Our dealers keep asking for a rotating stone grapple for 5 to 8 t excavators. Their customers are landscapers and wall builders who set boulders one at a time, often hard against the last one. It has to hold a 1,000 kg stone, pick up single stones down to about 200 mm, and let loose soil fall out. I want at least 1.1 m between the tips when open, and full closing within 2 s at 50 L/min. It must turn without end, at 8 rpm or more, also with a full stone on a 15° slope. A burst hose must not drop the stone. Drivers will pry with it, so allow for 10 kN sideways on any one tip.

Keep it under 430 kg with hoses and 520 mm across the jaws, and never let the tips hang more than 1.4 m below the coupler pins. The quick coupler takes two 45 mm pins, 235 mm apart, with 180 mm clear width and 45 mm free round and under them. The machine gives two double-acting circuits: 24 MPa at 50 to 90 L/min, and 8 MPa at 10 to 15 L/min. Its hoses end in ISO 16028 flat-face couplings, sizes 19 and 10. The grapple lives outdoors in mud, rain and stone dust. Worn tips must change on site with hand tools, and hoses and fittings should be standard sizes that any dealer can get.

Plan on 300 a year. We have a normal attachment works: machining, welding, plate cutting and forming, paint and assembly. Around us are foundries, forges, gear cutters, heat treaters, platers, press shops, moulders and the usual hydraulics suppliers.

## Design

**What the stone and the driver ask**

A 1,000 kg stone weighs 9.8 kN and is about 0.9 m across. If it hangs by friction alone, at a coefficient of 0.5, each jaw must press with 9.8 kN. On a 15° slope, with the stone gripped 200 mm off centre, turning it takes 9,810 × 0.26 × 0.2 = 510 N m. The 10 kN shove at a tip acts about 1.03 m below the slewing bearing, so that joint sees 10.3 kN m. This shove sizes more of the structure than the stone does.

**Two free jaws, three tines against two**

One cylinder with tied jaws would always close about the slew axis. Against a neighbouring stone it would drag the head or the boulder sideways. I give each jaw its own cylinder and feed both in parallel, so each jaw stops where it meets the stone. The price is that empty jaws don't move in step.

Closed shells would carry soil. Two tines against two in line would meet tip to tip and stop. Three against two, at 170 mm pitch with 78 mm teeth, pass each other with 7 mm at each side. Fully shut, each tip is 246 mm past the centre line, so small stones are held too.

The narrow jaw's two 20 mm side plates run right down to its teeth. A 12 mm web joins them, with a 116 mm arch for the other jaw's middle tine. The wide jaw's sides end higher up and carry three 50 mm tines through spacers. Sides, tines, web and grip strips are 450 HB wear steel. The web needs it for strength as well: I estimate 490 MPa at its arch under the side shove, still to be tested, and S355 would yield there.

**The bore sits between grip and speed**

The cylinder works on a lever of 137 to 168 mm, and the teeth are 850 mm from the pivot. A 63 mm bore pushes 74.8 kN at 24 MPa, which gives 12.1 to 14.8 kN at the teeth. A 50 mm bore would give 7.6 kN at worst, and the stone would slip. An 80 mm bore needs 1.78 L for both 177 mm strokes, or 2.1 s at 50 L/min. The 63 mm bore needs 1.10 L and 1.3 s.

A counterbalance valve sits in a block welded to each barrel, so no hose lies between it and the piston side. Its relief is set to 30 MPa, and an overloaded jaw yields at 15 to 18 kN. On opening, 90 L/min into the rod sides would push 151 L/min out of the piston sides, beyond the size 19 coupling's 100 L/min. A 2.8 mm port in each barrel holds the return to an estimated 92 L/min. It also costs some pressure while closing.

The 40 mm rods are quenched and tempered 42CrMo4. If the machine pushes 30 kN with a shut jaw's back, the rod is pulled with 30 × 850 / 137 = 186 kN. Its thread relief, 346 mm² at 650 MPa, yields at 225 kN.

**A wide ring for the shove**

A hanging rotator on a shaft, with bearings 100 mm apart, would see 103 kN on each from the 10.3 kN m. A bought four-point ball ring with a 384 mm race spreads this over 54 balls. Its worst inner bolt gets 4 × 10.3 kN m / (12 × 0.346 m) = 9.9 kN, well under the preload of an M12 class 10.9 bolt at 110 N m.

The ring has 61 internal teeth, driven by a 12-tooth pinion on a 200 cm³ orbital motor. At 8 MPa and 85% the motor gives 216 N m, so the head gets 1,100 N m. At 10 L/min it turns at 9.8 rpm before leakage. A 250 cm³ motor would fall to 7.9 rpm. A double relief block on the motor lets the head slip when a stone snags.

**Stacking it under the coupler**

Endless turning puts a two-passage rotary union on the slew axis. Coupler pins centred above it would put one pin over the motor, and the pins would have to rise 94 mm to clear it. I move them back, to 10 mm in front of the axis and 225 mm behind it, with the motor ahead of both. That leaves 45 mm under the front pin and 47 mm to the motor. The front pin then carries nearly all the hanging weight.

With the shove in line with the dipper, a pin sees about 56 kN. A hook at mid-span bends it to 317 MPa, too near yield for S355, so the pins are 42CrMo4. Hard pushing asks for more. The 30 kN that the rods can take at a shut jaw's tip puts 30 × 1.17 / 0.235 = 149 kN on one pin, or 156 kN with the weight and the push itself, and a narrow hook at mid-span then bends it to about 880 MPa. Ordinary quenched and tempered bar yields at 650 MPa, so these two pins are hardened and tempered to a yield of at least 950 MPa before they are ground.

Below the ring, two lugs run right across the body from one cylinder to the other. The inward parts of the cylinder thrusts meet in them and cancel. Ribs and struts tie the lugs to each other and to the body's sides. The same 30 kN push puts about 98 kN on each body side at that jaw's pivot, twice the load that S355 is worked out for there. The sides are therefore cut from the jaws' 20 mm wear steel, which has about three times the yield.

**Hoses that move and hoses that don't**

The supply hoses are clamped beside each cheek, and they or their bent ends pass through its window. The jaw pair goes to the union and the slew pair to the motor. Both are SAE 100R19: DN 12 for the jaws, DN 10 for the slew. Four DN 10 hoses run from tees under the union to the cylinders and flex with every grip. They are of a tight-bend grade with a 50 mm least radius. I estimate 56 mm at their tightest, to be checked on the first build.

**Plate, bar and castings at 300 a year**

This volume doesn't carry press tools or forging dies. The main plates of bracket and body are profile-cut, the body's sides from wear steel and the others from S355, and only the guards are bent. Pins, collars, glands and rods are turned. Collars are bored in line after welding, so weld distortion doesn't misalign the pins.

The teeth and their adapters, 1,500 of each a year, are sand-cast 42CrMo4, with draft and rounded corners. The adapters are welded on with preheat. The teeth seat on wedge faces and are held by a 12 mm spring pin.

**Building and servicing it**

Weldments are machined and painted with their seats masked. The union's spool and the tees go onto the body first, then the ring, bolted from below. The bracket follows, then the union's housing and the motor. Cylinders are pinned to the body, then the jaws are hung and the rods pinned. Supply hoses and clamp caps come last.

The ring bolts stay within reach of a spanner on the finished grapple. Jaw pins run in greased steel bushes behind dust seals, and the ring and its gear have their own nipples.

**Check against the brief**

- Stone of 1,000 kg: met on grip, 12.1 kN per jaw at the worst lever against 9.8. Friction is to be tested.
- Stones of 200 mm: met. Teeth stand 92 mm apart and the jaws close past each other.
- Soil falling out: to be tested. The belly plates higher up may hold some.
- Opening: met, 1,285 mm.
- Closing: 1.3 s by volume. To be tested with the restrictors.
- Slewing: endless, 9.8 rpm before leakage, 1,100 N m against 510. Met.
- Burst hose: met for the grip by the valves on the barrels.
- Side shove of 10 kN: missed. The main sections are worked out, but with the tip more than about 130 mm off the slew axis, the head slips round before the shove reaches 10 kN. With the brake and counterbalance valves it must still get, it will hold out to at least 2 × 1,962 / 10 = 392 mm. The tips of fully open jaws stand 1,285 / 2 = 642 mm off, where 10 kN asks for 6,420 N m at the head, so there it stays missed. Either the slew drive must be made to hold that, or the buyer must accept that the head slips there; I have still to get his answer. Welds and the web's arch are to be tested.
- Mass: met as drawn, 365 kg, or an estimated 389 kg with supply hoses and mounting pins. That leaves 430 − 389 = 41 kg for the brake and its valves, which are still to be weighed.
- Width: met, 456 mm at the ring and 418 mm at the jaws.
- Tips below the pins: met, about 1,240 mm at the lowest point of their swing.
- Coupler and circuits: met as drawn. The room under the front pin is tight, 45.5 mm against 45, and must be measured on each bracket, with ring and spool in place. Their tolerances must be added up before release; if they take more than the 0.5 mm, the pins must go higher.
- Changing tips: met, with a hammer and a long punch, which reaches the wide jaw's middle pin through an outer tooth's empty pin hole. The grip strips are welded and need a workshop.
- Mud, rain and stone dust: pins, rods, ring and union have seals, but how long these last isn't shown and needs a field test.
- Standard hoses and fittings: met for hose sizes, port threads and couplings. The tees and elbows with crimped hose ends, and the long bent ends at the union, are still to be checked with suppliers.

The weak spot is slewing with the axis level. There is no brake, only trapped oil, and a 1,000 kg stone more than 110 mm off centre stalls the motor. A little further off, it swings down by itself. Heavy stones must be slewed hanging. That rule won't save a wall builder standing beside the stone. Before release, the slew drive must get a spring-applied brake, and counterbalance valves in place of the relief block, which slips at about 1,300 N m. Each must hold 9,810 × 0.2 = 1,962 N m at the head for a stone 200 mm off centre, plus what the leaning jaws add, yet both together must slip before a side shove breaks shaft, key or pinion, which are to be worked out anew; the brake's room beside the coupler is still to be checked. None of these changes is in the model yet: it still has the relief block, no brake, and the shaft, key and pinion as first worked out. Hard pushing with a shut jaw is still to be tested: coupler pins and body sides are made for 30 kN at the tip, but the welds and the top plate aren't worked out for it.

design.py (build123d, millimetres) builds the pieces and their assembly, and ends with product, the parts list, where each made piece names the folder of its shop programs. Its other words: bodies: what moves as one, the first standing still; joins: how the copies of a body hold; joints: a tree, each at 0 in the pose drawn; stops: copies that meet at the end of a range; loops: pins that close a linkage; couples: gears, screws, belts and cables; cables: drawn only; order: each copy with the way it comes from, and how far; show: about six seconds of the product at work; stands: false if it is held, hung or bolted down; mounted: what a wall, door or bench holds; part_of: the larger machine; digs: goes into the ground; carries: the load of its use; yearly: how many are made in a year; spec: the ratings, loads, sizes and flows of such a product; drives: what moves each axis; tools: tool points with their payload. Part 1 of 3:

FILE: design.py
"""Rotating stone grapple for excavators of 5 to 8 t: three tines against two, on an endless slewing ring."""

import math
from collections import namedtuple

from build123d import *


# Threads: major diameter, pitch, tap drill
Thread = namedtuple("Thread", "d pitch drill")
M6, M8, M10, M12 = Thread(6, 1, 5), Thread(8, 1.25, 6.8), Thread(10, 1.5, 8.5), Thread(12, 1.75, 10.2)
M10X1, M16X15, M20X15 = Thread(10, 1, 9), Thread(16, 1.5, 14.5), Thread(20, 1.5, 18.5)
M24X2, M68X2 = Thread(24, 2, 22), Thread(68, 2, 66)
G38, G12 = Thread(16.662, 1.337, 15), Thread(20.955, 1.814, 19)  # ISO 228 G3/8 and G1/2 ports
M6_CLEAR, M8_CLEAR, M10_CLEAR, M12_CLEAR = 6.6, 9, 11, 13.5
M6_SINK_D, M8_SINK_D, M8_SINK = 13.6, 14, 8.5  # for the heads of ISO 10642 and ISO 4762
STUD_L = {G38: 12, G12: 14}  # ISO 1179-2
PORT_THREAD_L, PORT_DEPTH = {G38: 14.5, G12: 17}, 17

# Heights are measured from the jaw pivots, which lie this far above the tips of the teeth
PIVOT_HEIGHT = 758
PLATE = 20  # cheeks, body sides, lugs and jaw sides
LEAD_IN = 1
QUENCH_R = 0.5  # inside corners of hardened pieces
LIP_SQUEEZE, SEAL_PLAY = 1.4, 0.4  # seals: on the diameter, and to each side of their grooves

# Pins, collars and bushes
MAIN_PIN, CYLINDER_PIN = 45, 40
PIN_PLAY, PIN_PROUD, PIN_LEAD = 0.2, 5, 2.5
CENTRE_D, CENTRE_ANGLE = 8, 60  # the pins are ground between centres
MAIN_COLLAR_D, SMALL_COLLAR_D, COLLAR_L = 65, 60, 28
ROD_COLLAR_D = 70
MAIN_SPIGOT, SMALL_SPIGOT, SPIGOT_PLAY = 57, 52, 0.6  # each collar reaches through its plate, and carries the pin's whole bore
ROD_SPIGOT, ROD_SPIGOT_SUNK = 56, 2  # leaves a seam round the pin on the jaw's outside
BUSH_WALL, BUSH_PRESS = 5, 0.09
PIVOT_BUSH_L, EYE_BUSH_L = 56, 34
BUSH_RIM_WALL, BUSH_RIM_L = 7.25, 4
DUST_SEAL_WALL, DUST_SEAL_L, DUST_SEAL_PRESS = 7.5, 4, 0.3
SHIM_T, SHIM_ROOM, SHIM_PLAY = 1.5, 2, 0.5  # shims of 1 or 2 take up what a weldment is off

# Body
PIVOT_X = 85
TOP_L, TOP_W, TOP_DISC_D = 430, 330, 380
TOP_Z, TOP_T, PILOT_H = 130, 25, 5
SEAT_Z = TOP_Z + TOP_T - PILOT_H
BODY_GAP = 250
SIDE_EDGE = [(104, -98, 30), (184, 92, 60), (208, TOP_Z)]
SIDE_WINDOW = [(108, TOP_Z), (108, 68, 30), (40, 42, 100)]
SIDE_SLOT_AT, SIDE_SLOT_L, SIDE_SLOT_W = (47, -69), 72, 26
TOP_DRAIN_AT, TOP_DRAIN_D = (0, 110), 10  # lets water and old grease out of the gear
BASE_PIN_AT, LUG_R, LUG_ROOT = (235, 75), 44, 212
LUG_DEPTH, LUG_KNEE = 80, (130, 60)  # each lug runs from one cylinder to the other, so that their thrusts meet in it
LUG_NOTCH = (40, 24, 8)  # lets a spanner reach the tees
LUG_RIB_X, LUG_RIB_T, LUG_RIB_DEPTHS = 112, 12, (70, 60)  # ribs and struts lead the thrust on into the body's sides
LUG_STRUT_X, LUG_STRUT_W = 94, 24  # the struts lie flat at the lugs' lower edges, clear of the cylinders' hoses
RIB_T, RIB_H, RIB_Z = 10, 80, -15

# Slewing ring: four-point ball bearing with internal teeth
RING_D, OUTER_RING_Z, OUTER_RING_H = 456, 163, 44
INNER_RING_H = 48
RACE_D, RACE_Z, RACE_GAP = 384, 181, 4
BALL_D, BALLS, LIP_H = 16, 54, 4
OUTER_BOLT_CIRCLE, OUTER_BOLTS = 426, 18
OUTER_THREAD_L, WASHER_D, WASHER_T = 20, 24, 2.5  # tapped at the far end only, so that the bolts can stretch
INNER_BOLT_CIRCLE, INNER_BOLTS = 346, 12  # from below, between the body's welds, where they can be tightened again
INNER_THREAD_L, INNER_PILOT_D = 24, 325
BOLT_SLEEVE_D, BOLT_SLEEVE_L, SPOT_FACE_D = 25, 16, 28
SKIM = 0.5  # takes the scale off a plate where bolts and seals bear
PILOT_PLAY = 0.2
RING_NIPPLE_ANGLE, RING_NIPPLE_SINK, RING_NIPPLE_POCKET = -52, 14, 26
MODULE, RING_TEETH, PINION_TEETH = 5, 61, 12
SHIFT, BACKLASH, ROOT_FILLET = 0.4, 0.3, 1.9
SLEW_RATIO = RING_TEETH / PINION_TEETH
MOTOR_X = -MODULE * (RING_TEETH - PINION_TEETH) / 2

# Bracket
FLANGE_D, FLANGE_T = 454, PLATE - SKIM
FLANGE_HOLE, GEAR_NIPPLE_AT = 82, (153, 0)
FLANGE_Z = OUTER_RING_Z + OUTER_RING_H - PILOT_H
DECK_Z = FLANGE_Z + FLANGE_T
CHEEK_GAP = 180  # for the carrier's quick coupler: two pins of 45, 235 apart; its hooks have 45 of room round and under them
FRONT_PIN_X, MOUNT_PITCH, MOUNT_Z = -10, 235, 388
FRONT_LOBE_R, REAR_LOBE_R = 62, 52
REAR_PIN_X = FRONT_PIN_X + MOUNT_PITCH
CHEEK_FRONT, CHEEK_HEEL, CHEEK_BROW_Z = -127, 160, 370
CHEEK_NOTCH, CHEEK_SADDLE, CHEEK_WAIST = (-86, 372, 22), (125, 398, 150), (168, 300, 40)
CHEEK_WINDOW_AT, CHEEK_WINDOW = (24, 279), (100, 82, 16)
CHEEK_SLOT_AT, CHEEK_SLOT = (-87, 311), (52, 30)
GUSSET_X, GUSSET_T, GUSSET_W = -50, 12, 56
GUSSET_H, GUSSET_TOE = 140, 12
CLAMP_X, CLAMP_T, CLAMP_H = 97, 25, 106
HOSE_OUT, HOSE_LEVELS = 42, (42, 76)  # from the cheek, and from the flange
CLAMP_CAP_W, CLAMP_CAP_H, CLAMP_SCREW_PITCH = 18, 94, 74
CLAMP_MIDDLE = sum(HOSE_LEVELS) / 2
BADGE_AT, BADGE_L = (95, 372), 126
BADGE_H, BADGE_T = 56, 3
MOTOR_GUARD_X, MOTOR_GUARD_T, MOTOR_GUARD_R = -181, 8, 12
MOTOR_GUARD_LEG, MOTOR_GUARD_H = 65, 109
MOTOR_GUARD_NOTCH = (84, 23, 10)
REAR_PLATE_X, REAR_PLATE_T = 132, 10
REAR_PLATE_H, REAR_NOTCH_DEPTH = 98, 14
DRAIN_Y, DRAIN_NOTCH = 46, (30, 16, 8)  # water runs off the flange under the motor guard and the rear plate

# Slew motor: SAE A two-bolt flange, shaft 25 with a DIN 6885 key of 8 x 7
MOTOR_SPIGOT, MOTOR_BOLT_PITCH, MOTOR_FLANGE_T = 82.55, 106.4, 15
MOTOR_H, MOTOR_D, MOTOR_FLATS = 192, 100, 86
MOTOR_PORT_FACE = MOTOR_FLATS / 2
MOTOR_PLUG_Z, MOTOR_PLUG_D, MOTOR_PLUG_KEY = 170, 22, 8  # the case drain's plug, DIN 908 G3/8
MOTOR_PLUG_SEAT_D, MOTOR_PLUG_SINK = 26, 4  # it lies flush, clear of the flange's bolts
GASKET_T = 0.5
MOTOR_Z = DECK_Z + GASKET_T
SHAFT_D, SHAFT_SHOULDER, SHAFT_L = 25, 10, 38
KEY_W, KEY_H = 8, 7
KEY_L, KEY_SINK, KEYWAY_TO = 32, 4, 15.8
PINION_W, PINION_RECESS_D, PINION_RECESS = 53, 38, 14
PINION_WASHER_D, PINION_WASHER_T = 35, 4
LOCK_WASHER_T = 2.5
PINION_Z = MOTOR_Z - SHAFT_SHOULDER - PINION_W
RELIEF_Z, RELIEF_SIZE, RELIEF_T = 372, 80, 48
RELIEF_GALLERY, RELIEF_VALVE = 14, 11
RELIEF_SCREW, RELIEF_ORING = 31, (14, 2.5)

# Rotary union: the spool turns with the body, the housing floats on it, held by a torque arm
SPOOL_D, SPOOL_PLAY, SPOOL_NECK_D = 70, 0.1, 78
SPOOL_FOOT_D, SPOOL_FOOT_T, SPOOL_PILOT_D = 108, 12, 76
SPOOL_PILOT_L = TOP_T  # right through the top plate, so that a spanner reaches the tees
SPOOL_SCREW_CIRCLE, SPOOL_SCREWS = 94, 4
SPOOL_WAY, SPOOL_CROSS_D = 17, 12
SPOOL_WAIST_D, SPOOL_WAIST_L, SPOOL_RAMP = 68, 14, 3  # the seals slide over the cross holes without touching their edges
UNION_Z, UNION_D, UNION_H = 233, 124, 78
UNION_FLAT, UNION_LEVELS = 54, (22, 56)
UNION_STAGGER = (14, -14)  # gives a spanner room on each port
OIL_GROOVE_D, OIL_GROOVE_W = 80, 12
UNION_SEAL_D, UNION_SEAL_W, UNION_SEAL_LEVELS = 78, 5, (7, 39, 71)
DUST_ORING, DUST_ORING_SEAT, DUST_ORING_LEAD = (69.5, 1.5), (72.3, 2), 0.3  # behind each thrust washer, it keeps water and grit from the union's seals
ARM_T, ARM_TONGUE, ARM_REACH = 8, 30, 152
ARM_PLAY, ARM_SCREW_CIRCLE, ARM_SCREWS = 1, 106, 4
ARM_HOLE = 88  # thrust washer and circlip lie inside the arm, out of the coupler's way
ARM_DRAIN_W = 10  # lets water out of that hole
THRUST_D, THRUST_T, THRUST_PLAY = 82, 2, 0.3
CIRCLIP_GROOVE_D, CIRCLIP_GROOVE_W, CIRCLIP_T = 67, 2.65, 2.5  # DIN 471 70 x 2.5
SPOOL_CROWN = 4
SPOOL_Z = TOP_Z + TOP_T
CIRCLIP_Z = UNION_Z + UNION_H + THRUST_T + THRUST_PLAY

# Jaws, drawn with the pivot at the origin and the tip straight below it
ARM_LENGTH, JAW_ANGLE = 850, 27
TINE_PITCH, TINE_T = 170, 50
JAW_GAP = TINE_PITCH - PLATE
SPACER_T = (JAW_GAP - TINE_T) / 2
HUB_D, HUB_END_D = 80, 74
HUB_L = BODY_GAP - 2 * SHIM_ROOM
HUB_PLAY, HUB_NIPPLE_ANGLE = 0.6, -120
ROOT_R = 56
ROD_PIN_AT = (250, -430)
JAW_NECK, JAW_SHOULDER, JAW_BACK = (172, -151, 90), (276, -173), (362, -590, 350)
JAW_WINDOW = [(120, -208, 14), (226, -214, 24), (258, -372, 15), (218, -372, 15)]
GRIP_KNEE, GRIP_LEAN, GRIP_TOP = (165, -410), 31, -380
WIDE_SIDE_END, WIDE_SIDE_R = -572, 25
STRIP_T, TINE_STRIP_T, STRIP_DEPTH = 40, 20, 18
LONG_STRIP, ARM_STRIP, TINE_STRIP = (-350, 288), (-350, 135), (85, 288)  # from and to, along the gripping edge
GRIP_FIRST, GRIP_PITCH, GRIP_L = -220, 155, 58  # the blocks that bite into the stone
GRIP_DEPTH, GRIP_SLOPE = 36, 5
TINE_CROWN = [(198, -460, 4), (250, -486, 80), (295, -461, 5), (309, -488, 15)]
TINE_BACK, TINE_GRIP_FROM = (278, -630, 300), 72
SPACER_FOOT = [(286, -548, 15), (208, -548, 15)]
TINE_RIB_T = 12
TINE_RIB = [(180, -658, 60), (214, -580, 6), (229, -586, 6), (192, -668, 70), (163, -699, 4), (171, -710, 4), (212, -680, 6), (223, -693, 6)]
DOUBLER_T, DOUBLER = 25, [(204, -625, 150), (208, -535, 8), (226, -535, 8), (240, -675, 80)]  # backs the adapter inside the narrow jaw
BELLY_T, BELLY_L, BELLY_INSET = 8, 330, 10
WEB_AT, WEB_ANGLE, WEB_T = (290, -480), -103, 12
WEB_L, WEB_ARCH_R, WEB_BRIDGE = 160, 58, 48
GUARD_T, GUARD_R, GUARD_L = 6, 8, 232
GUARD_H, GUARD_PROUD, GUARD_NOTCH = 50, 15, (24, 46)

# Teeth, drawn from their mouth toward the tip
TOOTH_ANGLE, TOOTH_L, TOOTH_W = 40, 180, 78
TOOTH_H, TOOTH_TIP_W, TOOTH_TIP_H = 62, 60, 6
TOOTH_RIM, TOOTH_WAIST = 16, (100, 21)
TOOTH_DRAFT, TOOTH_EDGE_R = 3, 2.5
NOSE_ROOT, NOSE_TIP = (52, 40), (42, 16)
NOSE_L, NOSE_R = 60, 4
POCKET_SIDE_PLAY, POCKET_TIP_PLAY = 2, 6
CAST_FILLET, NOSE_FILLET = 2.2, 5
TOOTH_PIN_X, TOOTH_PIN_D, TOOTH_PIN_L = 26, 12, 70
ADAPTER_GAP, ADAPTER_COLLAR = 6, 13
ADAPTER_L, ADAPTER_HEEL = 30, (70, 58)

# Cylinders 63/40 x 177, measured along the axis from the base pin
BARREL_D = 80
BORE, ROD_D = 63, 40
STROKE, SHUT_LENGTH = 177, 398
EYE_D, EYE_W, EYE_FLAT = 80, 90, 34
LUG_GAP = EYE_W + 2 * SHIM_ROOM
BARREL_FROM, BARREL_TO = 44, 336
CAP_SPIGOT, CAP_CHAMFER = 10, 2
CAP_BEVEL, CAP_BEVEL_L, ROD_BEVEL = 7, 5, 14  # cap and rod eye are welded right through
CAP_PORT, ROD_PORT, OIL_WAY = 76, 295, 8
RESTRICTOR_D = 2.8  # the cap port: it holds the return from an opening cylinder to 46 L/min
PISTON_L, PISTON_NOSE_D, PISTON_NOSE_L = 62, 48, 26
PISTON_PLAY, PISTON_SEAT_D, PISTON_SEAT_L = 0.4, 25, 20
PISTON_FLATS, PISTON_FLATS_L = 41, 15
ROD_TAIL_D, ROD_TAIL_L, SET_SCREW_LEVEL, SET_SCREW_L = 20, 13, 9, 12  # a set screw on the rod's plain tail locks the piston
PISTON_SEAL, WEAR_RING, WEAR_RING_LEVELS = (52, 6), (60, 10), (28.5, 49.5)  # groove diameter and width
PISTON_SEAL_LEVEL = 41
ROD_ORING, ROD_ORING_GROOVE, ROD_ORING_LEVEL = (25, 2.5), (29, 6), 50
BACK_UP_T = 1.3  # one ring behind the gland's O-ring, and one to each side of the rod's
GLAND_NOSE_D, GLAND_NOSE_L, GLAND_LAND = 54, 5, 16
THREAD_RELIEF, GLAND_THREAD_L, GLAND_HEAD_L = 4, 18, 10
GLAND_ORING, GLAND_ORING_GROOVE, GLAND_ORING_LEVEL = (57, 3.5), (57.4, 6), 9
ROD_SEAL, ROD_SEAL_LEVEL = (48, 8), 33
WIPER, WIPER_LEVEL, WIPER_MOUTH, WIPER_H = (48, 5), 46, 44, 8  # housing to ISO 6195 A
ROD_PLAY, GLAND_PLAY = 0.12, 0.08
SPANNER_HOLE, GLAND_SPANNER_CIRCLE = 6, 66
GLAND_L = GLAND_NOSE_L + GLAND_LAND + THREAD_RELIEF + GLAND_THREAD_L + GLAND_HEAD_L
PISTON_FROM = BARREL_FROM + CAP_SPIGOT
GLAND_FROM = PISTON_FROM + PISTON_L + STROKE
ROD_FROM = PISTON_FROM + 2
ROD_L = SHUT_LENGTH - EYE_FLAT - ROD_FROM
VALVE_FROM, VALVE_L, VALVE_W = 56, 60, 60
VALVE_FOOT, VALVE_TOP, PIPE_OUT = 34, 85, 62  # its foot leaves a groove along the barrel for the weld
CLOSE_PORT, OPEN_PORT = 34, 48  # from the block's upper end
PORT_BLOCK_L, PORT_BLOCK_W = 24, 30
PORT_BLOCK_FOOT, PORT_BLOCK_TOP = 38, 74
PIPE_D, PIPE_WALL, PIPE_SOCKET = 12, 2, 6
PIPE_FROM = VALVE_FROM + VALVE_L - PIPE_SOCKET
PIPE_L = ROD_PORT - PORT_BLOCK_L / 2 + PIPE_SOCKET - PIPE_FROM

# Hose fittings
COUPLING_L = 90
HOSE_END_L, HOSE_END_TUBE, HOSE_END_R, HOSE_END_RISE = 55, 16, 25, 7  # the jaw hoses' bent ends
HOSE_END_DROP = CHEEK_GAP / 2 + PLATE + HOSE_OUT - UNION_FLAT
ELBOW_H, ELBOW_L = 24, 85
TEE_H, TEE_L = 28, 65
SLEW_ELBOW_DIP = 24
Hose = namedtuple("Hose", "d bore")
SMALL_HOSE, LARGE_HOSE = Hose(17, 9.5), Hose(20, 12.7)  # SAE 100R19, DN 10 and DN 12: 28 MPa, least bend radii 65 and 90
SUPPLY_SIZES = {-1: LARGE_HOSE, 1: SMALL_HOSE}
CYLINDER_HOSE = Hose(17.7, 9.5)  # flexes with every grip: the tight-bend grade of SAE 100R19 (as Gates M4K), DN 10, 28 MPa, least bend radius 50
FERRULE_L = 20
SLEEVE_D, SLEEVE_PROUD, SLEEVE_SQUEEZE = 26, 3, 0.8  # a rubber sleeve on each hose lies in the clamp
WRAP_T, WRAP_ROOT_T = 3.5, 0.5
WRAP_PITCH, WRAP_GAP, WRAP_LEAN = 20, 6, 14
SUPPLY_LOOPS = {  # side and port: the points and headings of each wrapped hose, as it hangs from the dipper
    (-1, 1): [((275, 368), 48), ((355, 540), 80), ((341, 773), 102), ((179, 1207), 115)],
    (-1, 0): [((308, 355), 50), ((388, 536), 80), ((374, 783), 102), ((223, 1226), 115)],
    (1, 1): [((360, 372), 45), ((440, 600), 88), ((392, 880), 112), ((197, 1222), 122)],
    (1, 0): [((400, 372), 45), ((506, 640), 90), ((428, 894), 116), ((233, 1244), 122)],
}
INNER_RUNS = {  # how far each hose keeps its heading at the clamp and at its fitting, and what it is drawn toward; no bend is under R 140 (jaws) or 80 (slew)
    (-1, 1): (14, 22, []),
    (-1, 0): (9, 9, []),
    (1, 1): (100, 47, [(9, 35, 284)]),
    (1, 0): (100, 47, [(9, 35, 250)]),
}

MIN_Z = (Align.CENTER, Align.CENTER, Align.MIN)
MAX_Z = (Align.CENTER, Align.CENTER, Align.MAX)


# ---------------------------------------------------------------- drawing aids

def polar(radius, angle, centre=(0, 0)):
    return (centre[0] + radius * math.cos(math.radians(angle)), centre[1] + radius * math.sin(math.radians(angle)))


def bolt_circle(diameter, count, start):
    return [polar(diameter / 2, start + k * 360 / count) for k in range(count)]


def outline(*corners):
    """A face through corners (x, y), or (x, y, radius) where the corner is rounded."""
    points, ends, edges = [Vector(c[0], c[1]) for c in corners], [], []
    for k, corner in enumerate(corners):
        here = points[k]
        if len(corner) == 2:
            ends.append((here, None, here))
            continue
        back, ahead = (points[k - 1] - here).normalized(), (points[(k + 1) % len(points)] - here).normalized()
        half = math.radians(back.get_angle(ahead)) / 2
        leg, rise = corner[2] / math.tan(half), corner[2] / math.sin(half) - corner[2]
        ends.append((here + back * leg, here + (back + ahead).normalized() * rise, here + ahead * leg))
    for k, (start, middle, end) in enumerate(ends):
        if (start - ends[k - 1][2]).length > 1e-4:
            edges.append(Edge.make_line(ends[k - 1][2], start))
        if middle is not None:
            edges.append(Edge.make_three_point_arc(start, middle, end))
    return Face(Wire(edges))


def lobe(before, centre, radius, after):
    """The two rounded corners that lead an outline anticlockwise round a pin, from one corner to the next."""
    def touch(point, side):
        dx, dy = point[0] - centre[0], point[1] - centre[1]
        return math.degrees(math.atan2(dy, dx) + side * math.acos(radius / math.hypot(dx, dy)))
    start = touch(before, 1)
    quarter = (touch(after, -1) - start) % 360 / 4
    return [(*polar(radius / math.cos(math.radians(quarter)), start + k * quarter, centre), radius) for k in (1, 3)]


def mirrored(corners):
    return [(-c[0], *c[1:]) for c in reversed(corners)]


def section(*points):
    """Half the section of a round piece, as (diameter, z)."""
    return Plane.XZ * outline(*[(d / 2, z) for d, z in points])


def tube_section(outer, inner, z0, z1, outer_lead=0, inner_lead=0):
    """Half the section of a ring, with lead-in chamfers at both ends."""
    points = [(outer - 2 * outer_lead, z0), (outer, z0 + outer_lead), (outer, z1 - outer_lead), (outer - 2 * outer_lead, z1),
              (inner + 2 * inner_lead, z1), (inner, z1 - inner_lead), (inner, z0 + inner_lead), (inner + 2 * inner_lead, z0)]
    return section(*dict.fromkeys(points))


Drilling = namedtuple("Drilling", "at along d depth thread thread_depth", defaults=(None, 0))


def tapped(at, along, thread, thread_depth, depth):
    return Drilling(at, along, thread.drill, depth, thread, thread_depth)


def drill(holes):
    """Cuts drilled and tapped holes, with the drill's point, out of the piece being built."""
    for hole in holes:
        point = hole.d / 2 / math.tan(math.radians(59))
        mouth = [(hole.thread.d, -1), (hole.thread.d, hole.thread_depth), (hole.d, hole.thread_depth)] if hole.thread else [(hole.d, -1)]
        cutter = Solid.revolve(section((0, -1), *mouth, (hole.d, hole.depth), (0, hole.depth + point)), 360, Axis.Z)
        add(Plane(hole.at, z_dir=hole.along) * cutter, mode=Mode.SUBTRACT)


def gear_outline(teeth, inner, outer, thinning):
    """Involute teeth of the slew gear between two radii; the first one lies on the x axis."""
    pressure = math.radians(20)
    pitch_r = MODULE * teeth / 2
    base_r = pitch_r * math.cos(pressure)
    involute = lambda a: math.tan(a) - a
    half = (MODULE * (math.pi / 2 + 2 * SHIFT * math.tan(pressure)) - thinning) / (2 * pitch_r) + involute(pressure)
    low = max(inner, base_r)
    flank = [(r, math.degrees(half - involute(math.acos(base_r / r)))) for r in (low + (outer - low) * (k / 5) ** 1.5 for k in range(6))]
    edges, step, foot = [], 360 / teeth, flank[0][1]
    for k in range(teeth):
        up, down = ([polar(r, k * step + side * a) for r, a in flank] for side in (-1, 1))
        edges += [Edge.make_spline([Vector(p) for p in up]), Edge.make_three_point_arc(up[-1], polar(outer, k * step), down[-1]),
                  Edge.make_spline([Vector(p) for p in down[::-1]]),
                  Edge.make_three_point_arc(polar(inner, k * step + foot), polar(inner, (k + 0.5) * step), polar(inner, (k + 1) * step - foot))]
        if inner < low:
            edges += [Edge.make_line(polar(inner, k * step - foot), up[0]), Edge.make_line(down[0], polar(inner, k * step + foot))]
    return Face(Wire(edges))


# ---------------------------------------------------------------- bracket

OUTER_BOLTS_AT = bolt_circle(OUTER_BOLT_CIRCLE, OUTER_BOLTS, 0)
MOTOR_BOLTS_AT = [(MOTOR_X, side * MOTOR_BOLT_PITCH / 2) for side in (-1, 1)]
MOUNT_PINS_AT = [(FRONT_PIN_X, MOUNT_Z), (REAR_PIN_X, MOUNT_Z)]
FLANGE_PILOT_D = RACE_D + RACE_GAP - PILOT_PLAY


def make_flange():
    with BuildPart() as flange:
        revolve(section((FLANGE_HOLE, 0), (FLANGE_PILOT_D - 2 * LEAD_IN, 0), (FLANGE_PILOT_D, LEAD_IN), (FLANGE_PILOT_D, PILOT_H),
                        (FLANGE_D, PILOT_H), (FLANGE_D, FLANGE_T), (FLANGE_HOLE, FLANGE_T)), Axis.Z)
        with Locations(*OUTER_BOLTS_AT):
            Hole(M12_CLEAR / 2)
        with Locations(*MOTOR_BOLTS_AT):
            Hole(M12.d / 2)
        with Locations(GEAR_NIPPLE_AT):  # greases the ring's teeth
            Hole(M10X1.d / 2)
        with Locations((MOTOR_X, 0, FLANGE_T)):  # seat for the SAE A spigot
            CounterSinkHole(MOTOR_SPIGOT / 2, MOTOR_SPIGOT / 2 + LEAD_IN, counter_sink_angle=90)
    return flange.part


def collar_holes(centres, spigot):
    with Locations(*centres):
        Circle((spigot + SPIGOT_PLAY) / 2, mode=Mode.SUBTRACT)


def drain_notches(mode):
    width, height, radius = DRAIN_NOTCH
    with Locations((-DRAIN_Y, 0), (DRAIN_Y, 0)):
        RectangleRounded(width, 2 * height, radius, mode=mode)


def make_cheek():
    front, rear = MOUNT_PINS_AT
    with BuildPart() as cheek:
        with BuildSketch():
            add(outline((CHEEK_FRONT, DECK_Z), (CHEEK_HEEL, DECK_Z), CHEEK_WAIST, *lobe(CHEEK_WAIST, rear, REAR_LOBE_R, CHEEK_SADDLE), CHEEK_SADDLE,
                        *lobe(CHEEK_SADDLE, front, FRONT_LOBE_R, CHEEK_NOTCH), CHEEK_NOTCH, (CHEEK_FRONT, CHEEK_BROW_Z, 6)))
            with Locations(CHEEK_WINDOW_AT):
                RectangleRounded(*CHEEK_WINDOW, mode=Mode.SUBTRACT)
            with Locations(CHEEK_SLOT_AT):
                SlotOverall(*CHEEK_SLOT, mode=Mode.SUBTRACT)
            collar_holes(MOUNT_PINS_AT, MAIN_SPIGOT)
        extrude(amount=PLATE)
    return cheek.part


def channel(width, height, thickness, radius):
    """The section of a bent guard: its web lies on y = 0, and its legs point to +y."""
    outer, inner = width / 2, width / 2 - thickness
    half = [(outer, 0, radius + thickness), (outer, height), (inner, height), (inner, thickness, radius)]
    return outline(*half, *mirrored(half))


def make_motor_guard():
    width, depth, radius = MOTOR_GUARD_NOTCH
    with BuildPart() as guard:
        extrude(channel(CHEEK_GAP, MOTOR_GUARD_LEG, MOTOR_GUARD_T, MOTOR_GUARD_R), MOTOR_GUARD_H, dir=(0, 0, 1))
        with BuildSketch(Plane.XZ):
            with Locations((0, MOTOR_GUARD_H)):  # room for the relief block
                RectangleRounded(width, 2 * depth, radius)
            drain_notches(Mode.ADD)
        extrude(amount=-MOTOR_GUARD_T, mode=Mode.SUBTRACT)
    return guard.part


def make_rear_plate():
    with BuildPart() as plate:
        with BuildSketch():
            Rectangle(CHEEK_GAP, REAR_PLATE_H, align=(Align.CENTER, Align.MIN))
            with Locations((0, REAR_PLATE_H)):  # takes the union's torque arm
                RectangleRounded(ARM_TONGUE + ARM_PLAY, 2 * REAR_NOTCH_DEPTH, 3, mode=Mode.SUBTRACT)
            drain_notches(Mode.SUBTRACT)
        extrude(amount=REAR_PLATE_T)
    return plate.part


def make_gusset():
    with BuildPart() as gusset:
        with BuildSketch():
            add(outline((0, 0), (GUSSET_W, 0), (GUSSET_W, GUSSET_TOE, 10), (GUSSET_TOE, GUSSET_H, 4), (0, GUSSET_H)))
        extrude(amount=GUSSET_T)
    return gusset.part


CLAMP_SCREWS_AT = [CLAMP_MIDDLE + side * CLAMP_SCREW_PITCH / 2 for side in (-1, 1)]
CLAMP_POST_HOLES = [tapped((HOSE_OUT, level, CLAMP_T / 2), (-1, 0, 0), M8, 18, 22) for level in CLAMP_SCREWS_AT]


def hose_grooves():
    with Locations(*[(HOSE_OUT, level) for level in HOSE_LEVELS]):
        Circle((SLEEVE_D - SLEEVE_SQUEEZE) / 2, mode=Mode.SUBTRACT)


def make_clamp_post():
    with BuildPart() as post:
        with BuildSketch():
            Rectangle(HOSE_OUT, CLAMP_H, align=Align.MIN)
            hose_grooves()
        extrude(amount=CLAMP_T)
        drill(CLAMP_POST_HOLES)
    return post.part


def make_clamp_cap():
    with BuildPart() as cap:
        with BuildSketch() as profile:
            with Locations((HOSE_OUT, CLAMP_MIDDLE)):
                Rectangle(CLAMP_CAP_W, CLAMP_CAP_H, align=(Align.MIN, Align.CENTER))
            fillet(profile.vertices().group_by(Axis.X)[-1], 2)
            hose_grooves()
        extrude(amount=CLAMP_T)
        with Locations(*[Plane((HOSE_OUT + CLAMP_CAP_W, level, CLAMP_T / 2), z_dir=(1, 0, 0)) for level in CLAMP_SCREWS_AT]):
            CounterBoreHole(M8_CLEAR / 2, M8_SINK_D / 2, M8_SINK)
    return cap.part


def make_badge_plate():
    with BuildPart() as plate:
        with BuildSketch():
            Ellipse(BADGE_L / 2, BADGE_H / 2)
        extrude(amount=BADGE_T)
    return plate.part


# ---------------------------------------------------------------- pins, collars, bushes and shims

MOUNT_COLLAR_Y, PIVOT_COLLAR_Y, BASE_COLLAR_Y, ROD_COLLAR_Y = CHEEK_GAP / 2 + PLATE, BODY_GAP / 2 + PLATE, LUG_GAP / 2 + PLATE, LUG_GAP / 2
Pin = namedtuple("Pin", "d length lock")  # lock: the cross hole, from the pin's middle
MOUNTING_PIN = Pin(MAIN_PIN - PIN_PLAY, 2 * (MOUNT_COLLAR_Y + COLLAR_L + PIN_PROUD), MOUNT_COLLAR_Y + COLLAR_L / 2)
PIVOT_PIN = Pin(MAIN_PIN - PIN_PLAY, 2 * (PIVOT_COLLAR_Y + COLLAR_L + PIN_PROUD), PIVOT_COLLAR_Y + COLLAR_L / 2)
BASE_PIN = Pin(CYLINDER_PIN - PIN_PLAY, 2 * (BASE_COLLAR_Y + COLLAR_L + PIN_PROUD), BASE_COLLAR_Y + COLLAR_L / 2)
ROD_PIN = Pin(CYLINDER_PIN - PIN_PLAY, JAW_GAP + 2 * PLATE, ROD_COLLAR_Y + COLLAR_L / 2)


def cross_hole(diameter, z):
    return Drilling((diameter / 2, 0, z), (-1, 0, 0), M10_CLEAR, diameter + 1)


CENTRE_DEPTH = CENTRE_D / 2 / math.tan(math.radians(CENTRE_ANGLE / 2))


def pin(size):
    with BuildPart() as piece:
        Cylinder(size.d / 2, size.length)
        chamfer(piece.edges().filter_by(GeomType.CIRCLE), PIN_LEAD)
        for side in (-1, 1):
            end = side * size.length / 2
            revolve(section((0, end), (CENTRE_D, end), (0, end - side * CENTRE_DEPTH)), Axis.Z, mode=Mode.SUBTRACT)
        drill([cross_hole(size.d, size.lock)])
    return piece.part


def make_mounting_pin():
    return pin(MOUNTING_PIN)


def make_pivot_pin():
    return pin(PIVOT_PIN)


def make_base_pin():
    return pin(BASE_PIN)


def make_rod_pin():
    return pin(ROD_PIN)


Collar = namedtuple("Collar", "d bore spigot_d spigot_l holes")
MAIN_COLLAR = Collar(MAIN_COLLAR_D, MAIN_PIN, MAIN_SPIGOT, PLATE, [cross_hole(MAIN_COLLAR_D, COLLAR_L / 2)])
SMALL_COLLAR = Collar(SMALL_COLLAR_D, CYLINDER_PIN, SMALL_SPIGOT, PLATE, [cross_hole(SMALL_COLLAR_D, COLLAR_L / 2)])
ROD_COLLAR = Collar(ROD_COLLAR_D, CYLINDER_PIN, ROD_SPIGOT, PLATE - ROD_SPIGOT_SUNK, [
    Drilling((ROD_COLLAR_D / 2, 0, COLLAR_L / 2), (-1, 0, 0), M10_CLEAR, ROD_COLLAR_D / 2),
    tapped((-ROD_COLLAR_D / 2, 0, COLLAR_L / 2), (1, 0, 0), M10, 20, 25)])  # tapped, as no spanner reaches a nut inside the jaw


def collar(size):
    with BuildPart() as piece:
        revolve(section((size.spigot_d, -size.spigot_l), (size.spigot_d, 0), (size.d, 0), (size.d, COLLAR_L), (size.bore, COLLAR_L), (size.bore, -size.spigot_l)), Axis.Z)
        ends = piece.edges().filter_by(GeomType.CIRCLE).group_by(Axis.Z)
        chamfer(ends[0] + ends[-1], LEAD_IN)
        drill(size.holes)
    return piece.part


def make_main_collar():
    return collar(MAIN_COLLAR)


def make_small_collar():
    return collar(SMALL_COLLAR)


def make_rod_collar():
    return collar(ROD_COLLAR)


GREASE_GROOVE_W, GREASE_GROOVE_DEPTH = 4, 1


def bush(bore, length):
    with BuildPart() as piece:
        revolve(tube_section(bore + 2 * BUSH_WALL + BUSH_PRESS, bore, 0, length, LEAD_IN, LEAD_IN), Axis.Z)
        revolve(tube_section(bore + 2 * BUSH_RIM_WALL, bore + BUSH_WALL, length - BUSH_RIM_L, length), Axis.Z)
        fillet(piece.faces().filter_by(Axis.Z).sort_by(Axis.Z)[-2].inner_wires()[0].edges(), QUENCH_R)
        with Locations((0, 0, length / 2)):
            Cylinder(bore / 2 + GREASE_GROOVE_DEPTH, GREASE_GROOVE_W, mode=Mode.SUBTRACT)
    return piece.part


def bush_mouth(bore, end):
    """One end of a bore for two bushes, as (diameter, z): a recess takes the bush's rim and the dust seal."""
    seat, recess, inward = bore + 2 * BUSH_WALL, bore + 2 * DUST_SEAL_WALL, -math.copysign(1, end)
    floor = end + inward * (BUSH_RIM_L + DUST_SEAL_L)
    return [(recess + 2 * LEAD_IN, end), (recess, end + inward * LEAD_IN), (recess, floor), (seat + 2 * LEAD_IN, floor), (seat, floor + inward * LEAD_IN)]


def bore_for_bushes(bore, length):
    end = length / 2
    revolve(section((0, end), *bush_mouth(bore, end), *bush_mouth(bore, -end)[::-1], (0, -end)), Axis.Z, mode=Mode.SUBTRACT)


def make_pivot_bush():
    return bush(MAIN_PIN, PIVOT_BUSH_L)


def make_eye_bush():
    return bush(CYLINDER_PIN, EYE_BUSH_L)


def ring(outer, inner, height):
    with BuildPart() as piece:
        with BuildSketch():
            Circle(outer / 2)
            Circle(inner / 2, mode=Mode.SUBTRACT)
        extrude(amount=height)
    return piece.part


def make_pivot_shim():
    return ring(HUB_END_D, MAIN_PIN + SHIM_PLAY, SHIM_T)


def make_eye_shim():
    return ring(ROD_COLLAR_D - 4, CYLINDER_PIN + SHIM_PLAY, SHIM_T)


def make_bolt_sleeve():
    return ring(BOLT_SLEEVE_D, M12.d + 1, BOLT_SLEEVE_L)


# ---------------------------------------------------------------- slew drive

PINION_TIP_R = MODULE * (PINION_TEETH / 2 + 1 + SHIFT)
PINION_ROOT_R = PINION_TIP_R - 2.25 * MODULE


def make_pinion():
    with BuildPart() as pinion:
        with BuildSketch() as teeth:
            add(gear_outline(PINION_TEETH, PINION_ROOT_R, PINION_TIP_R, BACKLASH))
            fillet([v for v in teeth.vertices() if math.hypot(v.X, v.Y) < PINION_ROOT_R + 0.1], ROOT_FILLET)
        extrude(amount=PINION_W)
        revolve(section((0, 0), (PINION_RECESS_D, 0), (PINION_RECESS_D, PINION_RECESS), (SHAFT_D, PINION_RECESS), (SHAFT_D, PINION_W - LEAD_IN),
                        (SHAFT_D + 2 * LEAD_IN, PINION_W), (0, PINION_W)), Axis.Z, mode=Mode.SUBTRACT)
        fillet([e for e in pinion.edges().filter_by(GeomType.CIRCLE) if e.radius == PINION_RECESS_D / 2 and e.center().Z > 1], QUENCH_R)
        with BuildSketch():
            RectangleRounded(KEYWAY_TO, KEY_W, QUENCH_R, align=(Align.MIN, Align.CENTER))
        extrude(amount=PINION_W, mode=Mode.SUBTRACT)
    return pinion.part


def make_pinion_washer():
    return ring(PINION_WASHER_D, M8_CLEAR, PINION_WASHER_T)


# The relief block lies on the motor with z = 0; y points up. Each cartridge crosses one gallery and vents it into the other.
RELIEF_SCREWS_AT = [(x * RELIEF_SCREW, y * RELIEF_SCREW) for x in (-1, 1) for y in (-1, 1)]
MOTOR_PORTS_AT = [(-side * RELIEF_VALVE, side * RELIEF_GALLERY) for side in (-1, 1)]
RELIEF_SEAT_D, RELIEF_SEAT_DEPTH, RELIEF_WAY = RELIEF_ORING[0] + 2 * RELIEF_ORING[1], 2, 10
RELIEF_HOLES = [
    *[Drilling((*at, RELIEF_T), (0, 0, -1), M8_CLEAR, RELIEF_T + 1) for at in RELIEF_SCREWS_AT],
    *[tapped((side * RELIEF_VALVE, side * RELIEF_SIZE / 2, RELIEF_T / 2), (0, -side, 0), M16X15, 13, 32) for side in (-1, 1)],
    *[Drilling((side * RELIEF_VALVE, side * RELIEF_SIZE / 2, RELIEF_T / 2), (0, -side, 0), RELIEF_WAY, RELIEF_SIZE / 2 + RELIEF_GALLERY) for side in (-1, 1)],
    *[tapped((-RELIEF_SIZE / 2, side * RELIEF_GALLERY, RELIEF_T / 2), (1, 0, 0), G38, PORT_THREAD_L[G38], PORT_DEPTH) for side in (-1, 1)],
    *[Drilling((-RELIEF_SIZE / 2, side * RELIEF_GALLERY, RELIEF_T / 2), (1, 0, 0), OIL_WAY, RELIEF_SIZE / 2 + RELIEF_VALVE) for side in (-1, 1)],
    *[Drilling((*at, 0), (0, 0, 1), OIL_WAY, RELIEF_T / 2) for at in MOTOR_PORTS_AT],
]


def make_relief_block():
    with BuildPart() as block:
        Box(RELIEF_SIZE, RELIEF_SIZE, RELIEF_T, align=MIN_Z)
        with Locations(*MOTOR_PORTS_AT):  # O-ring seats
            Cylinder(RELIEF_SEAT_D / 2, RELIEF_SEAT_DEPTH, align=MIN_Z, mode=Mode.SUBTRACT)
        drill(RELIEF_HOLES)
    return block.part


# ---------------------------------------------------------------- rotary union

SPOOL_SCREWS_AT = bolt_circle(SPOOL_SCREW_CIRCLE, SPOOL_SCREWS, 45)
ARM_SCREWS_AT = bolt_circle(ARM_SCREW_CIRCLE, ARM_SCREWS, 45)
SPOOL_SHOULDER, SPOOL_GROOVE = UNION_Z - THRUST_T - SPOOL_Z, CIRCLIP_Z - SPOOL_Z
SPOOL_TOP = SPOOL_GROOVE + CIRCLIP_GROOVE_W + SPOOL_CROWN
SPOOL_JOURNAL = SPOOL_D - SPOOL_PLAY
SPOOL_UPPER = [(SPOOL_JOURNAL - 2, SPOOL_TOP), (SPOOL_JOURNAL, SPOOL_TOP - 2.5), (SPOOL_JOURNAL, SPOOL_SHOULDER), (SPOOL_NECK_D, SPOOL_SHOULDER),
               (SPOOL_NECK_D, SPOOL_FOOT_T), (SPOOL_FOOT_D, SPOOL_FOOT_T)]
SPOOL_LOWER = [(SPOOL_PILOT_D - SPOOL_PLAY - 2 * LEAD_IN, -SPOOL_PILOT_L), (SPOOL_PILOT_D - SPOOL_PLAY, LEAD_IN - SPOOL_PILOT_L), (SPOOL_PILOT_D - SPOOL_PLAY, 0), (SPOOL_FOOT_D, 0)]
SPOOL_LEVELS = [UNION_Z + level - SPOOL_Z for level in UNION_LEVELS]
SPOOL_WAISTS = [[(SPOOL_JOURNAL, level + SPOOL_WAIST_L / 2 + SPOOL_RAMP), (SPOOL_WAIST_D, level + SPOOL_WAIST_L / 2),
                 (SPOOL_WAIST_D, level - SPOOL_WAIST_L / 2), (SPOOL_JOURNAL, level - SPOOL_WAIST_L / 2 - SPOOL_RAMP)] for level in SPOOL_LEVELS]
SPOOL_HOLES = [
    *[tapped((0, side * SPOOL_WAY, -SPOOL_PILOT_L), (0, 0, 1), G12, PORT_THREAD_L[G12], SPOOL_PILOT_L + level + 3) for side, level in zip((-1, 1), SPOOL_LEVELS)],
    *[Drilling((0, side * SPOOL_JOURNAL / 2, level), (0, -side, 0), SPOOL_CROSS_D, SPOOL_JOURNAL / 2 - SPOOL_WAY) for side, level in zip((-1, 1), SPOOL_LEVELS)],
    *[Drilling((*at, 0), (0, 0, 1), M8_CLEAR, SPOOL_FOOT_T + 1) for at in SPOOL_SCREWS_AT],
]


def make_union_spool():
    with BuildPart() as spool:
        revolve(section((0, SPOOL_TOP), *SPOOL_UPPER, *SPOOL_LOWER[::-1], (0, -SPOOL_PILOT_L)), Axis.Z)
        revolve(tube_section(SPOOL_NECK_D, CIRCLIP_GROOVE_D, SPOOL_GROOVE, SPOOL_GROOVE + CIRCLIP_GROOVE_W), Axis.Z, mode=Mode.SUBTRACT)
        for waist in SPOOL_WAISTS:
            revolve(section((SPOOL_NECK_D, waist[0][1]), *waist, (SPOOL_NECK_D, waist[-1][1])), Axis.Z, mode=Mode.SUBTRACT)
        drill(SPOOL_HOLES)
    return spool.part


UNION_GROOVES = [*[(OIL_GROOVE_D, level - OIL_GROOVE_W / 2, OIL_GROOVE_W) for level in UNION_LEVELS],
                 *[(UNION_SEAL_D, level - UNION_SEAL_W / 2, UNION_SEAL_W) for level in UNION_SEAL_LEVELS]]
UNION_DUST_SEATS = [[(DUST_ORING_SEAT[0] + 2 * DUST_ORING_LEAD, end), (DUST_ORING_SEAT[0], end + inward * DUST_ORING_LEAD),
                     (DUST_ORING_SEAT[0], end + inward * DUST_ORING_SEAT[1])] for end, inward in ((0, 1), (UNION_H, -1))]
UNION_HOLES = [*[tapped((x, -UNION_FLAT, level), (0, 1, 0), G12, PORT_THREAD_L[G12], 22) for x, level in zip(UNION_STAGGER, UNION_LEVELS)],
               *[tapped((*at, UNION_H), (0, 0, -1), M6, 15, 19) for at in ARM_SCREWS_AT]]


def make_union_housing():
    with BuildPart() as housing:
        revolve(tube_section(UNION_D, SPOOL_D, 0, UNION_H, LEAD_IN), Axis.Z)
        for seat in UNION_DUST_SEATS:
            revolve(section((0, seat[0][1]), *seat, (0, seat[-1][1])), Axis.Z, mode=Mode.SUBTRACT)
        for diameter, z, width in UNION_GROOVES:
            with Locations((0, 0, z)):
                Cylinder(diameter / 2, width, align=MIN_Z, mode=Mode.SUBTRACT)
        split(bisect_by=Plane.XZ.offset(UNION_FLAT), keep=Keep.BOTTOM)
        drill(UNION_HOLES)
    return housing.part


def make_thrust_washer():
    return ring(THRUST_D, SPOOL_D + SHIM_PLAY, THRUST_T)


def make_torque_arm():
    root = (UNION_D / 2 + 30, ARM_TONGUE / 2, 20)
    with BuildPart() as arm:
        with BuildSketch():
            add(outline((ARM_REACH, -ARM_TONGUE / 2, 4), (ARM_REACH, ARM_TONGUE / 2, 4), root,
                        *lobe(root, (0, 0), UNION_D / 2, (root[0], -root[1])), (root[0], -root[1], root[2])))
            Circle(ARM_HOLE / 2, mode=Mode.SUBTRACT)
            Rectangle(UNION_D, ARM_DRAIN_W, align=(Align.MAX, Align.CENTER), mode=Mode.SUBTRACT)
        extrude(amount=ARM_T)
        with Locations(*[(*at, ARM_T) for at in ARM_SCREWS_AT]):
            CounterSinkHole(M6_CLEAR / 2, M6_SINK_D / 2, counter_sink_angle=90)
    return arm.part


# ---------------------------------------------------------------- body

INNER_BOLTS_AT = bolt_circle(INNER_BOLT_CIRCLE, INNER_BOLTS, 0)
PIVOTS_AT = [(-PIVOT_X, 0), (PIVOT_X, 0)]
TOP_PILOT_D = INNER_PILOT_D - PILOT_PLAY


def make_top_plate():
    with BuildPart() as plate:
        with BuildSketch():
            RectangleRounded(TOP_L, TOP_W, 4)
            Circle(TOP_DISC_D / 2)
        extrude(amount=TOP_T - PILOT_H)
        Cylinder(TOP_PILOT_D / 2, TOP_T, align=MIN_Z)  # centres the inner ring
        chamfer(plate.edges().sort_by(Axis.Z)[-1], LEAD_IN)
        with Locations((0, 0, TOP_T)):  # seat of the union's spool
            CounterSinkHole(SPOOL_PILOT_D / 2, SPOOL_PILOT_D / 2 + LEAD_IN, counter_sink_angle=90)
        with Locations(*INNER_BOLTS_AT):
            Hole(M12_CLEAR / 2)
            Cylinder(SPOT_FACE_D / 2, SKIM, align=MIN_Z, mode=Mode.SUBTRACT)
        with Locations(TOP_DRAIN_AT):
            Hole(TOP_DRAIN_D / 2)
        with Locations(*SPOOL_SCREWS_AT):
            Hole(M8.d / 2)
    return plate.part


def make_body_side():
    half = [*SIDE_EDGE, *SIDE_WINDOW]
    with BuildPart() as side:
        with BuildSketch():
            add(outline(*half, *mirrored(half)))
            with Locations(SIDE_SLOT_AT, *mirrored([SIDE_SLOT_AT])):
                SlotOverall(SIDE_SLOT_L, SIDE_SLOT_W, mode=Mode.SUBTRACT)
            collar_holes(PIVOTS_AT, MAIN_SPIGOT)
        extrude(amount=PLATE)
    return side.part


def make_lug():
    (knee_x, knee_r), (notch_x, notch_depth, notch_r) = LUG_KNEE, LUG_NOTCH
    knee, root = (knee_x, TOP_Z - LUG_DEPTH, knee_r), (LUG_ROOT, TOP_Z)
    half = [knee, *lobe(knee, BASE_PIN_AT, LUG_R, root), root, (notch_x, TOP_Z), (notch_x, TOP_Z - notch_depth, notch_r)]
    with BuildPart() as lug:
        with BuildSketch():
            add(outline(*half, *mirrored(half)))
            collar_holes([BASE_PIN_AT, *mirrored([BASE_PIN_AT])], SMALL_SPIGOT)
        extrude(amount=PLATE)
    return lug.part

def make_lug_rib():
    inner, outer = LUG_GAP / 2 + PLATE, BODY_GAP / 2
    with BuildPart() as rib:
        with BuildSketch():
            add(outline((inner, -LUG_RIB_DEPTHS[0]), (outer, -LUG_RIB_DEPTHS[1]), (outer, 0), (inner, 0)))
        extrude(amount=LUG_RIB_T)
    return rib.part


def make_lug_strut():
    with BuildPart() as strut:
        with BuildSketch():
            Rectangle(LUG_GAP, LUG_STRUT_W, align=(Align.CENTER, Align.MIN))
        extrude(amount=LUG_RIB_T)
    return strut.part


def make_body_rib():
    with BuildPart() as rib:
        with BuildSketch():
            Rectangle(BODY_GAP, RIB_H)
        extrude(amount=RIB_T)
    return rib.part


# ---------------------------------------------------------------- jaws

TIP = (0, -ARM_LENGTH)
MOUTH = polar(TOOTH_L, TOOTH_ANGLE, TIP)
HEEL = polar(ADAPTER_L, TOOTH_ANGLE, MOUTH)
HEEL_INNER, HEEL_OUTER = (polar(TOOTH_H / 2, TOOTH_ANGLE + turn, HEEL) for turn in (90, -90))
GRIP_CHORD = Vector(HEEL_INNER) - Vector(GRIP_KNEE)
GRIP_R = GRIP_CHORD.length ** 2 / 2 / GRIP_CHORD.dot(Vector(polar(-1, GRIP_LEAN)))
GRIP_CENTRE = polar(-GRIP_R, GRIP_LEAN, GRIP_KNEE)
GRIP_END = 2 * GRIP_R * math.asin(GRIP_CHORD.length / 2 / GRIP_R)
BACK_ANGLE = math.degrees(math.atan2(JAW_BACK[1] - JAW_SHOULDER[1], JAW_BACK[0] - JAW_SHOULDER[0]))


def grip(along, depth=0):
    """A point of the gripping edge, which is straight above its knee (along = 0) and an arc below; depth is toward the stone."""
    if along < 0:
        return polar(along, GRIP_LEAN - 90, polar(-depth, GRIP_LEAN, GRIP_KNEE))
    return polar(GRIP_R - depth, GRIP_LEAN - math.degrees(along / GRIP_R), GRIP_CENTRE)


def grip_edge(start, end, depth=0):
    """The corners of the gripping edge between two places along it."""
    half = (end - max(start, 0)) / GRIP_R / 2
    bend = polar((GRIP_R - depth) / math.cos(half), GRIP_LEAN - math.degrees(end / GRIP_R - half), GRIP_CENTRE)
    return [grip(start, depth), (*bend, GRIP_R - depth), grip(end, depth)]


def jaw_side(end=None):
    top, *edge = grip_edge(GRIP_TOP, GRIP_END)
    with BuildPart() as side:
        with BuildSketch() as profile:
            add(outline((*top, 30), *edge, HEEL_OUTER, JAW_BACK, (*JAW_SHOULDER, 4), JAW_NECK, *lobe(JAW_NECK, (0, 0), ROOT_R, top)))
            if end:
                split(bisect_by=Plane.XZ.offset(-end), keep=Keep.BOTTOM)
                fillet(profile.vertices().group_by(Axis.Y)[0], WIDE_SIDE_R)
            add(outline(*JAW_WINDOW), mode=Mode.SUBTRACT)
            Circle((HUB_END_D + HUB_PLAY) / 2, mode=Mode.SUBTRACT)
            collar_holes([ROD_PIN_AT], ROD_SPIGOT)
        extrude(amount=PLATE)
    return side.part


def make_narrow_side():
    return jaw_side()


def make_wide_side():
    return jaw_side(WIDE_SIDE_END)


def make_tine():
    with BuildPart() as tine:
        with BuildSketch():
            add(outline(*TINE_CROWN, TINE_BACK, HEEL_OUTER, *grip_edge(TINE_GRIP_FROM, GRIP_END)[::-1]))
        extrude(amount=TINE_T)
    return tine.part


def make_spacer():
    with BuildPart() as spacer:
        with BuildSketch():
            add(outline(*TINE_CROWN, *SPACER_FOOT))
        extrude(amount=SPACER_T)
    return spacer.part


def adapter_backing(corners, thickness):
    """A plate that is welded to an adapter's heel and to the flank of what carries it."""
    inner, outer = (polar(ADAPTER_HEEL[1] / 2 - 3, TOOTH_ANGLE + turn, HEEL) for turn in (90, -90))
    with BuildPart() as plate:
        with BuildSketch():
            add(outline(inner, *corners, outer))
        extrude(amount=thickness)
    return plate.part


def make_tine_rib():
    return adapter_backing(TINE_RIB, TINE_RIB_T)


def make_doubler():
    return adapter_backing(DOUBLER, DOUBLER_T)


def grip_strip(span, thickness, blocks):
    with BuildPart() as strip:
        with BuildSketch():
            add(outline(*grip_edge(*span), *grip_edge(*span, STRIP_DEPTH)[::-1]))
            foot, crest = GRIP_L / 2 + GRIP_SLOPE, GRIP_L / 2
            for middle in (GRIP_FIRST + k * GRIP_PITCH for k in blocks):
                add(outline(grip(middle - foot, STRIP_DEPTH / 2), (*grip(middle - crest, GRIP_DEPTH), 4),
                            (*grip(middle + crest, GRIP_DEPTH), 4), grip(middle + foot, STRIP_DEPTH / 2)))
        extrude(amount=thickness)
    return strip.part


def make_long_strip():
    return grip_strip(LONG_STRIP, STRIP_T, (2, 3))


def make_arm_strip():
    return grip_strip(ARM_STRIP, STRIP_T, (0, 1, 2))


def make_tine_strip():
    return grip_strip(TINE_STRIP, TINE_STRIP_T, (3,))


HUB_BORE = MAIN_PIN + 2 * BUSH_WALL
HUB_HOLES = [tapped((HUB_D / 2, 0, 0), (-1, 0, 0), M10X1, 10, (HUB_D - HUB_BORE) / 2 + 2)]


def make_hub():
    with BuildPart() as hub:
        revolve(tube_section(HUB_END_D, HUB_BORE, -HUB_L / 2, HUB_L / 2, LEAD_IN), Axis.Z)
        revolve(tube_section(HUB_D, HUB_BORE, -JAW_GAP / 2, JAW_GAP / 2), Axis.Z)  # its shoulders space the jaw's sides
        bore_for_bushes(MAIN_PIN, HUB_L)
        drill(HUB_HOLES)
    return hub.part


def make_belly_plate():
    with BuildPart() as plate:
        with BuildSketch():
            Rectangle(BELLY_L, JAW_GAP, align=(Align.MIN, Align.CENTER))
        extrude(amount=BELLY_T)
    return plate.part


def make_web_plate():
    with BuildPart() as web:
        with BuildSketch():
            Rectangle(WEB_L, JAW_GAP, align=(Align.MIN, Align.CENTER))
            with Locations((WEB_BRIDGE + WEB_L, 0)):  # the wide jaw's middle tine passes through this arch
                SlotOverall(2 * WEB_L, 2 * WEB_ARCH_R, mode=Mode.SUBTRACT)
        extrude(amount=WEB_T)
    return web.part


def make_cylinder_guard():
    width, depth = GUARD_NOTCH
    with BuildPart() as guard:
        extrude(channel(JAW_GAP, GUARD_H, GUARD_T, GUARD_R), GUARD_L, dir=(0, 0, 1))
        with BuildSketch(Plane.XZ):  # lets a grease gun reach the rod's eye
            with Locations((0, GUARD_L)):
                SlotOverall(2 * depth, width, rotation=90)
        extrude(amount=-GUARD_T, mode=Mode.SUBTRACT)
    return guard.part


def nose_size(x):
    """Width and height of the adapter's nose at x from the tooth's mouth."""
    return [root + (tip - root) * x / NOSE_L for root, tip in zip(NOSE_ROOT, NOSE_TIP)]


def tooth_pocket(start=-ADAPTER_GAP):
    """The socket of a tooth: it seats on the nose's two wedge faces, with play at the sides and the tip."""
    with BuildPart() as pocket:
        for x in (start, NOSE_L + POCKET_TIP_PLAY):
            width, height = nose_size(x)
            with BuildSketch(Plane.YZ.offset(x)):
                RectangleRounded(width + 2 * POCKET_SIDE_PLAY, height, NOSE_R)
        loft(ruled=True)
        fillet(pocket.faces().sort_by(Axis.X)[-1].edges(), CAST_FILLET)
    return pocket.part


def tooth_blank():
    flank = [(0, TOOTH_H / 2), (TOOTH_RIM, TOOTH_H / 2, 40), (*TOOTH_WAIST, 200), (TOOTH_L, TOOTH_TIP_H / 2, TOOTH_EDGE_R)]
    with BuildPart() as blank:
        with BuildSketch():
            add(outline((0, -TOOTH_W / 2, 4), (TOOTH_RIM, -TOOTH_W / 2), (TOOTH_L, -TOOTH_TIP_W / 2, 6), (TOOTH_L, TOOTH_TIP_W / 2, 6), (TOOTH_RIM, TOOTH_W / 2), (0, TOOTH_W / 2, 4)))
        extrude(amount=TOOTH_H / 2 + 1, taper=TOOTH_DRAFT)
        mirror(about=Plane.XY)
        with BuildSketch(Plane.XZ):
            add(outline(*flank, *[(c[0], -c[1], *c[2:]) for c in flank[::-1]]))
        extrude(amount=TOOTH_W, both=True, mode=Mode.INTERSECT)
    return blank.part


# Drilled in jigs that seat on the wedge faces, so that any tooth fits any adapter
TOOTH_PIN_HOLE = Drilling((TOOTH_PIN_X, -TOOTH_W / 2, 0), (0, 1, 0), TOOTH_PIN_D, TOOTH_W)


def make_tooth():
    with BuildPart() as tooth:
        add(tooth_blank())
        add(tooth_pocket(), mode=Mode.SUBTRACT)
        drill([TOOTH_PIN_HOLE])
    return tooth.part


ADAPTER_PARTING = -ADAPTER_GAP - ADAPTER_COLLAR


def adapter_blank():
    with BuildPart() as blank:
        for x, size in ((-ADAPTER_L, ADAPTER_HEEL), (ADAPTER_PARTING, (TOOTH_W, TOOTH_H)), (-ADAPTER_GAP, (TOOTH_W - 2, TOOTH_H - 2))):
            with BuildSketch(Plane.YZ.offset(x)):
                RectangleRounded(*size, NOSE_R)
        loft(ruled=True)
        for x in (-ADAPTER_GAP, NOSE_L):
            with BuildSketch(Plane.YZ.offset(x)):
                RectangleRounded(*nose_size(x), NOSE_R)
        loft(ruled=True)
        shoulder = blank.faces().filter_by(Axis.X).sort_by(Axis.X)[1]
        fillet(shoulder.inner_wires()[0].edges(), NOSE_FILLET)
    return blank.part


def make_adapter():
    with BuildPart() as adapter:
        add(adapter_blank())
        drill([TOOTH_PIN_HOLE])
    return adapter.part


# ---------------------------------------------------------------- cylinders

EYE_BORE = CYLINDER_PIN + 2 * BUSH_WALL
EYE_HOLES = [tapped((0, EYE_D / 2, 0), (0, -1, 0), M10X1, 10, (EYE_D - EYE_BORE) / 2 + 2)]


def make_eye():
    with BuildPart() as eye:
        revolve(tube_section(EYE_D, EYE_BORE, -EYE_W / 2, EYE_W / 2, LEAD_IN), Axis.Z)
        bore_for_bushes(CYLINDER_PIN, EYE_W)
        split(bisect_by=Plane.YZ.offset(EYE_FLAT), keep=Keep.BOTTOM)  # welded here
        drill(EYE_HOLES)
    return eye.part


CAP_T = BARREL_FROM - EYE_FLAT
CAP_PROFILE = [(BORE - 0.2 - 2 * LEAD_IN, CAP_T + CAP_SPIGOT), (BORE - 0.2, CAP_T + CAP_SPIGOT - LEAD_IN), (BORE - 0.2, CAP_T),
               (BARREL_D - 2 * CAP_BEVEL, CAP_T), (BARREL_D, CAP_T - CAP_BEVEL_L)]


def make_barrel_cap():
    with BuildPart() as cap:
        revolve(section((0, CAP_T + CAP_SPIGOT), *CAP_PROFILE, (BARREL_D, CAP_CHAMFER), (BARREL_D - 2 * CAP_CHAMFER, 0), (0, 0)), Axis.Z)
    return cap.part
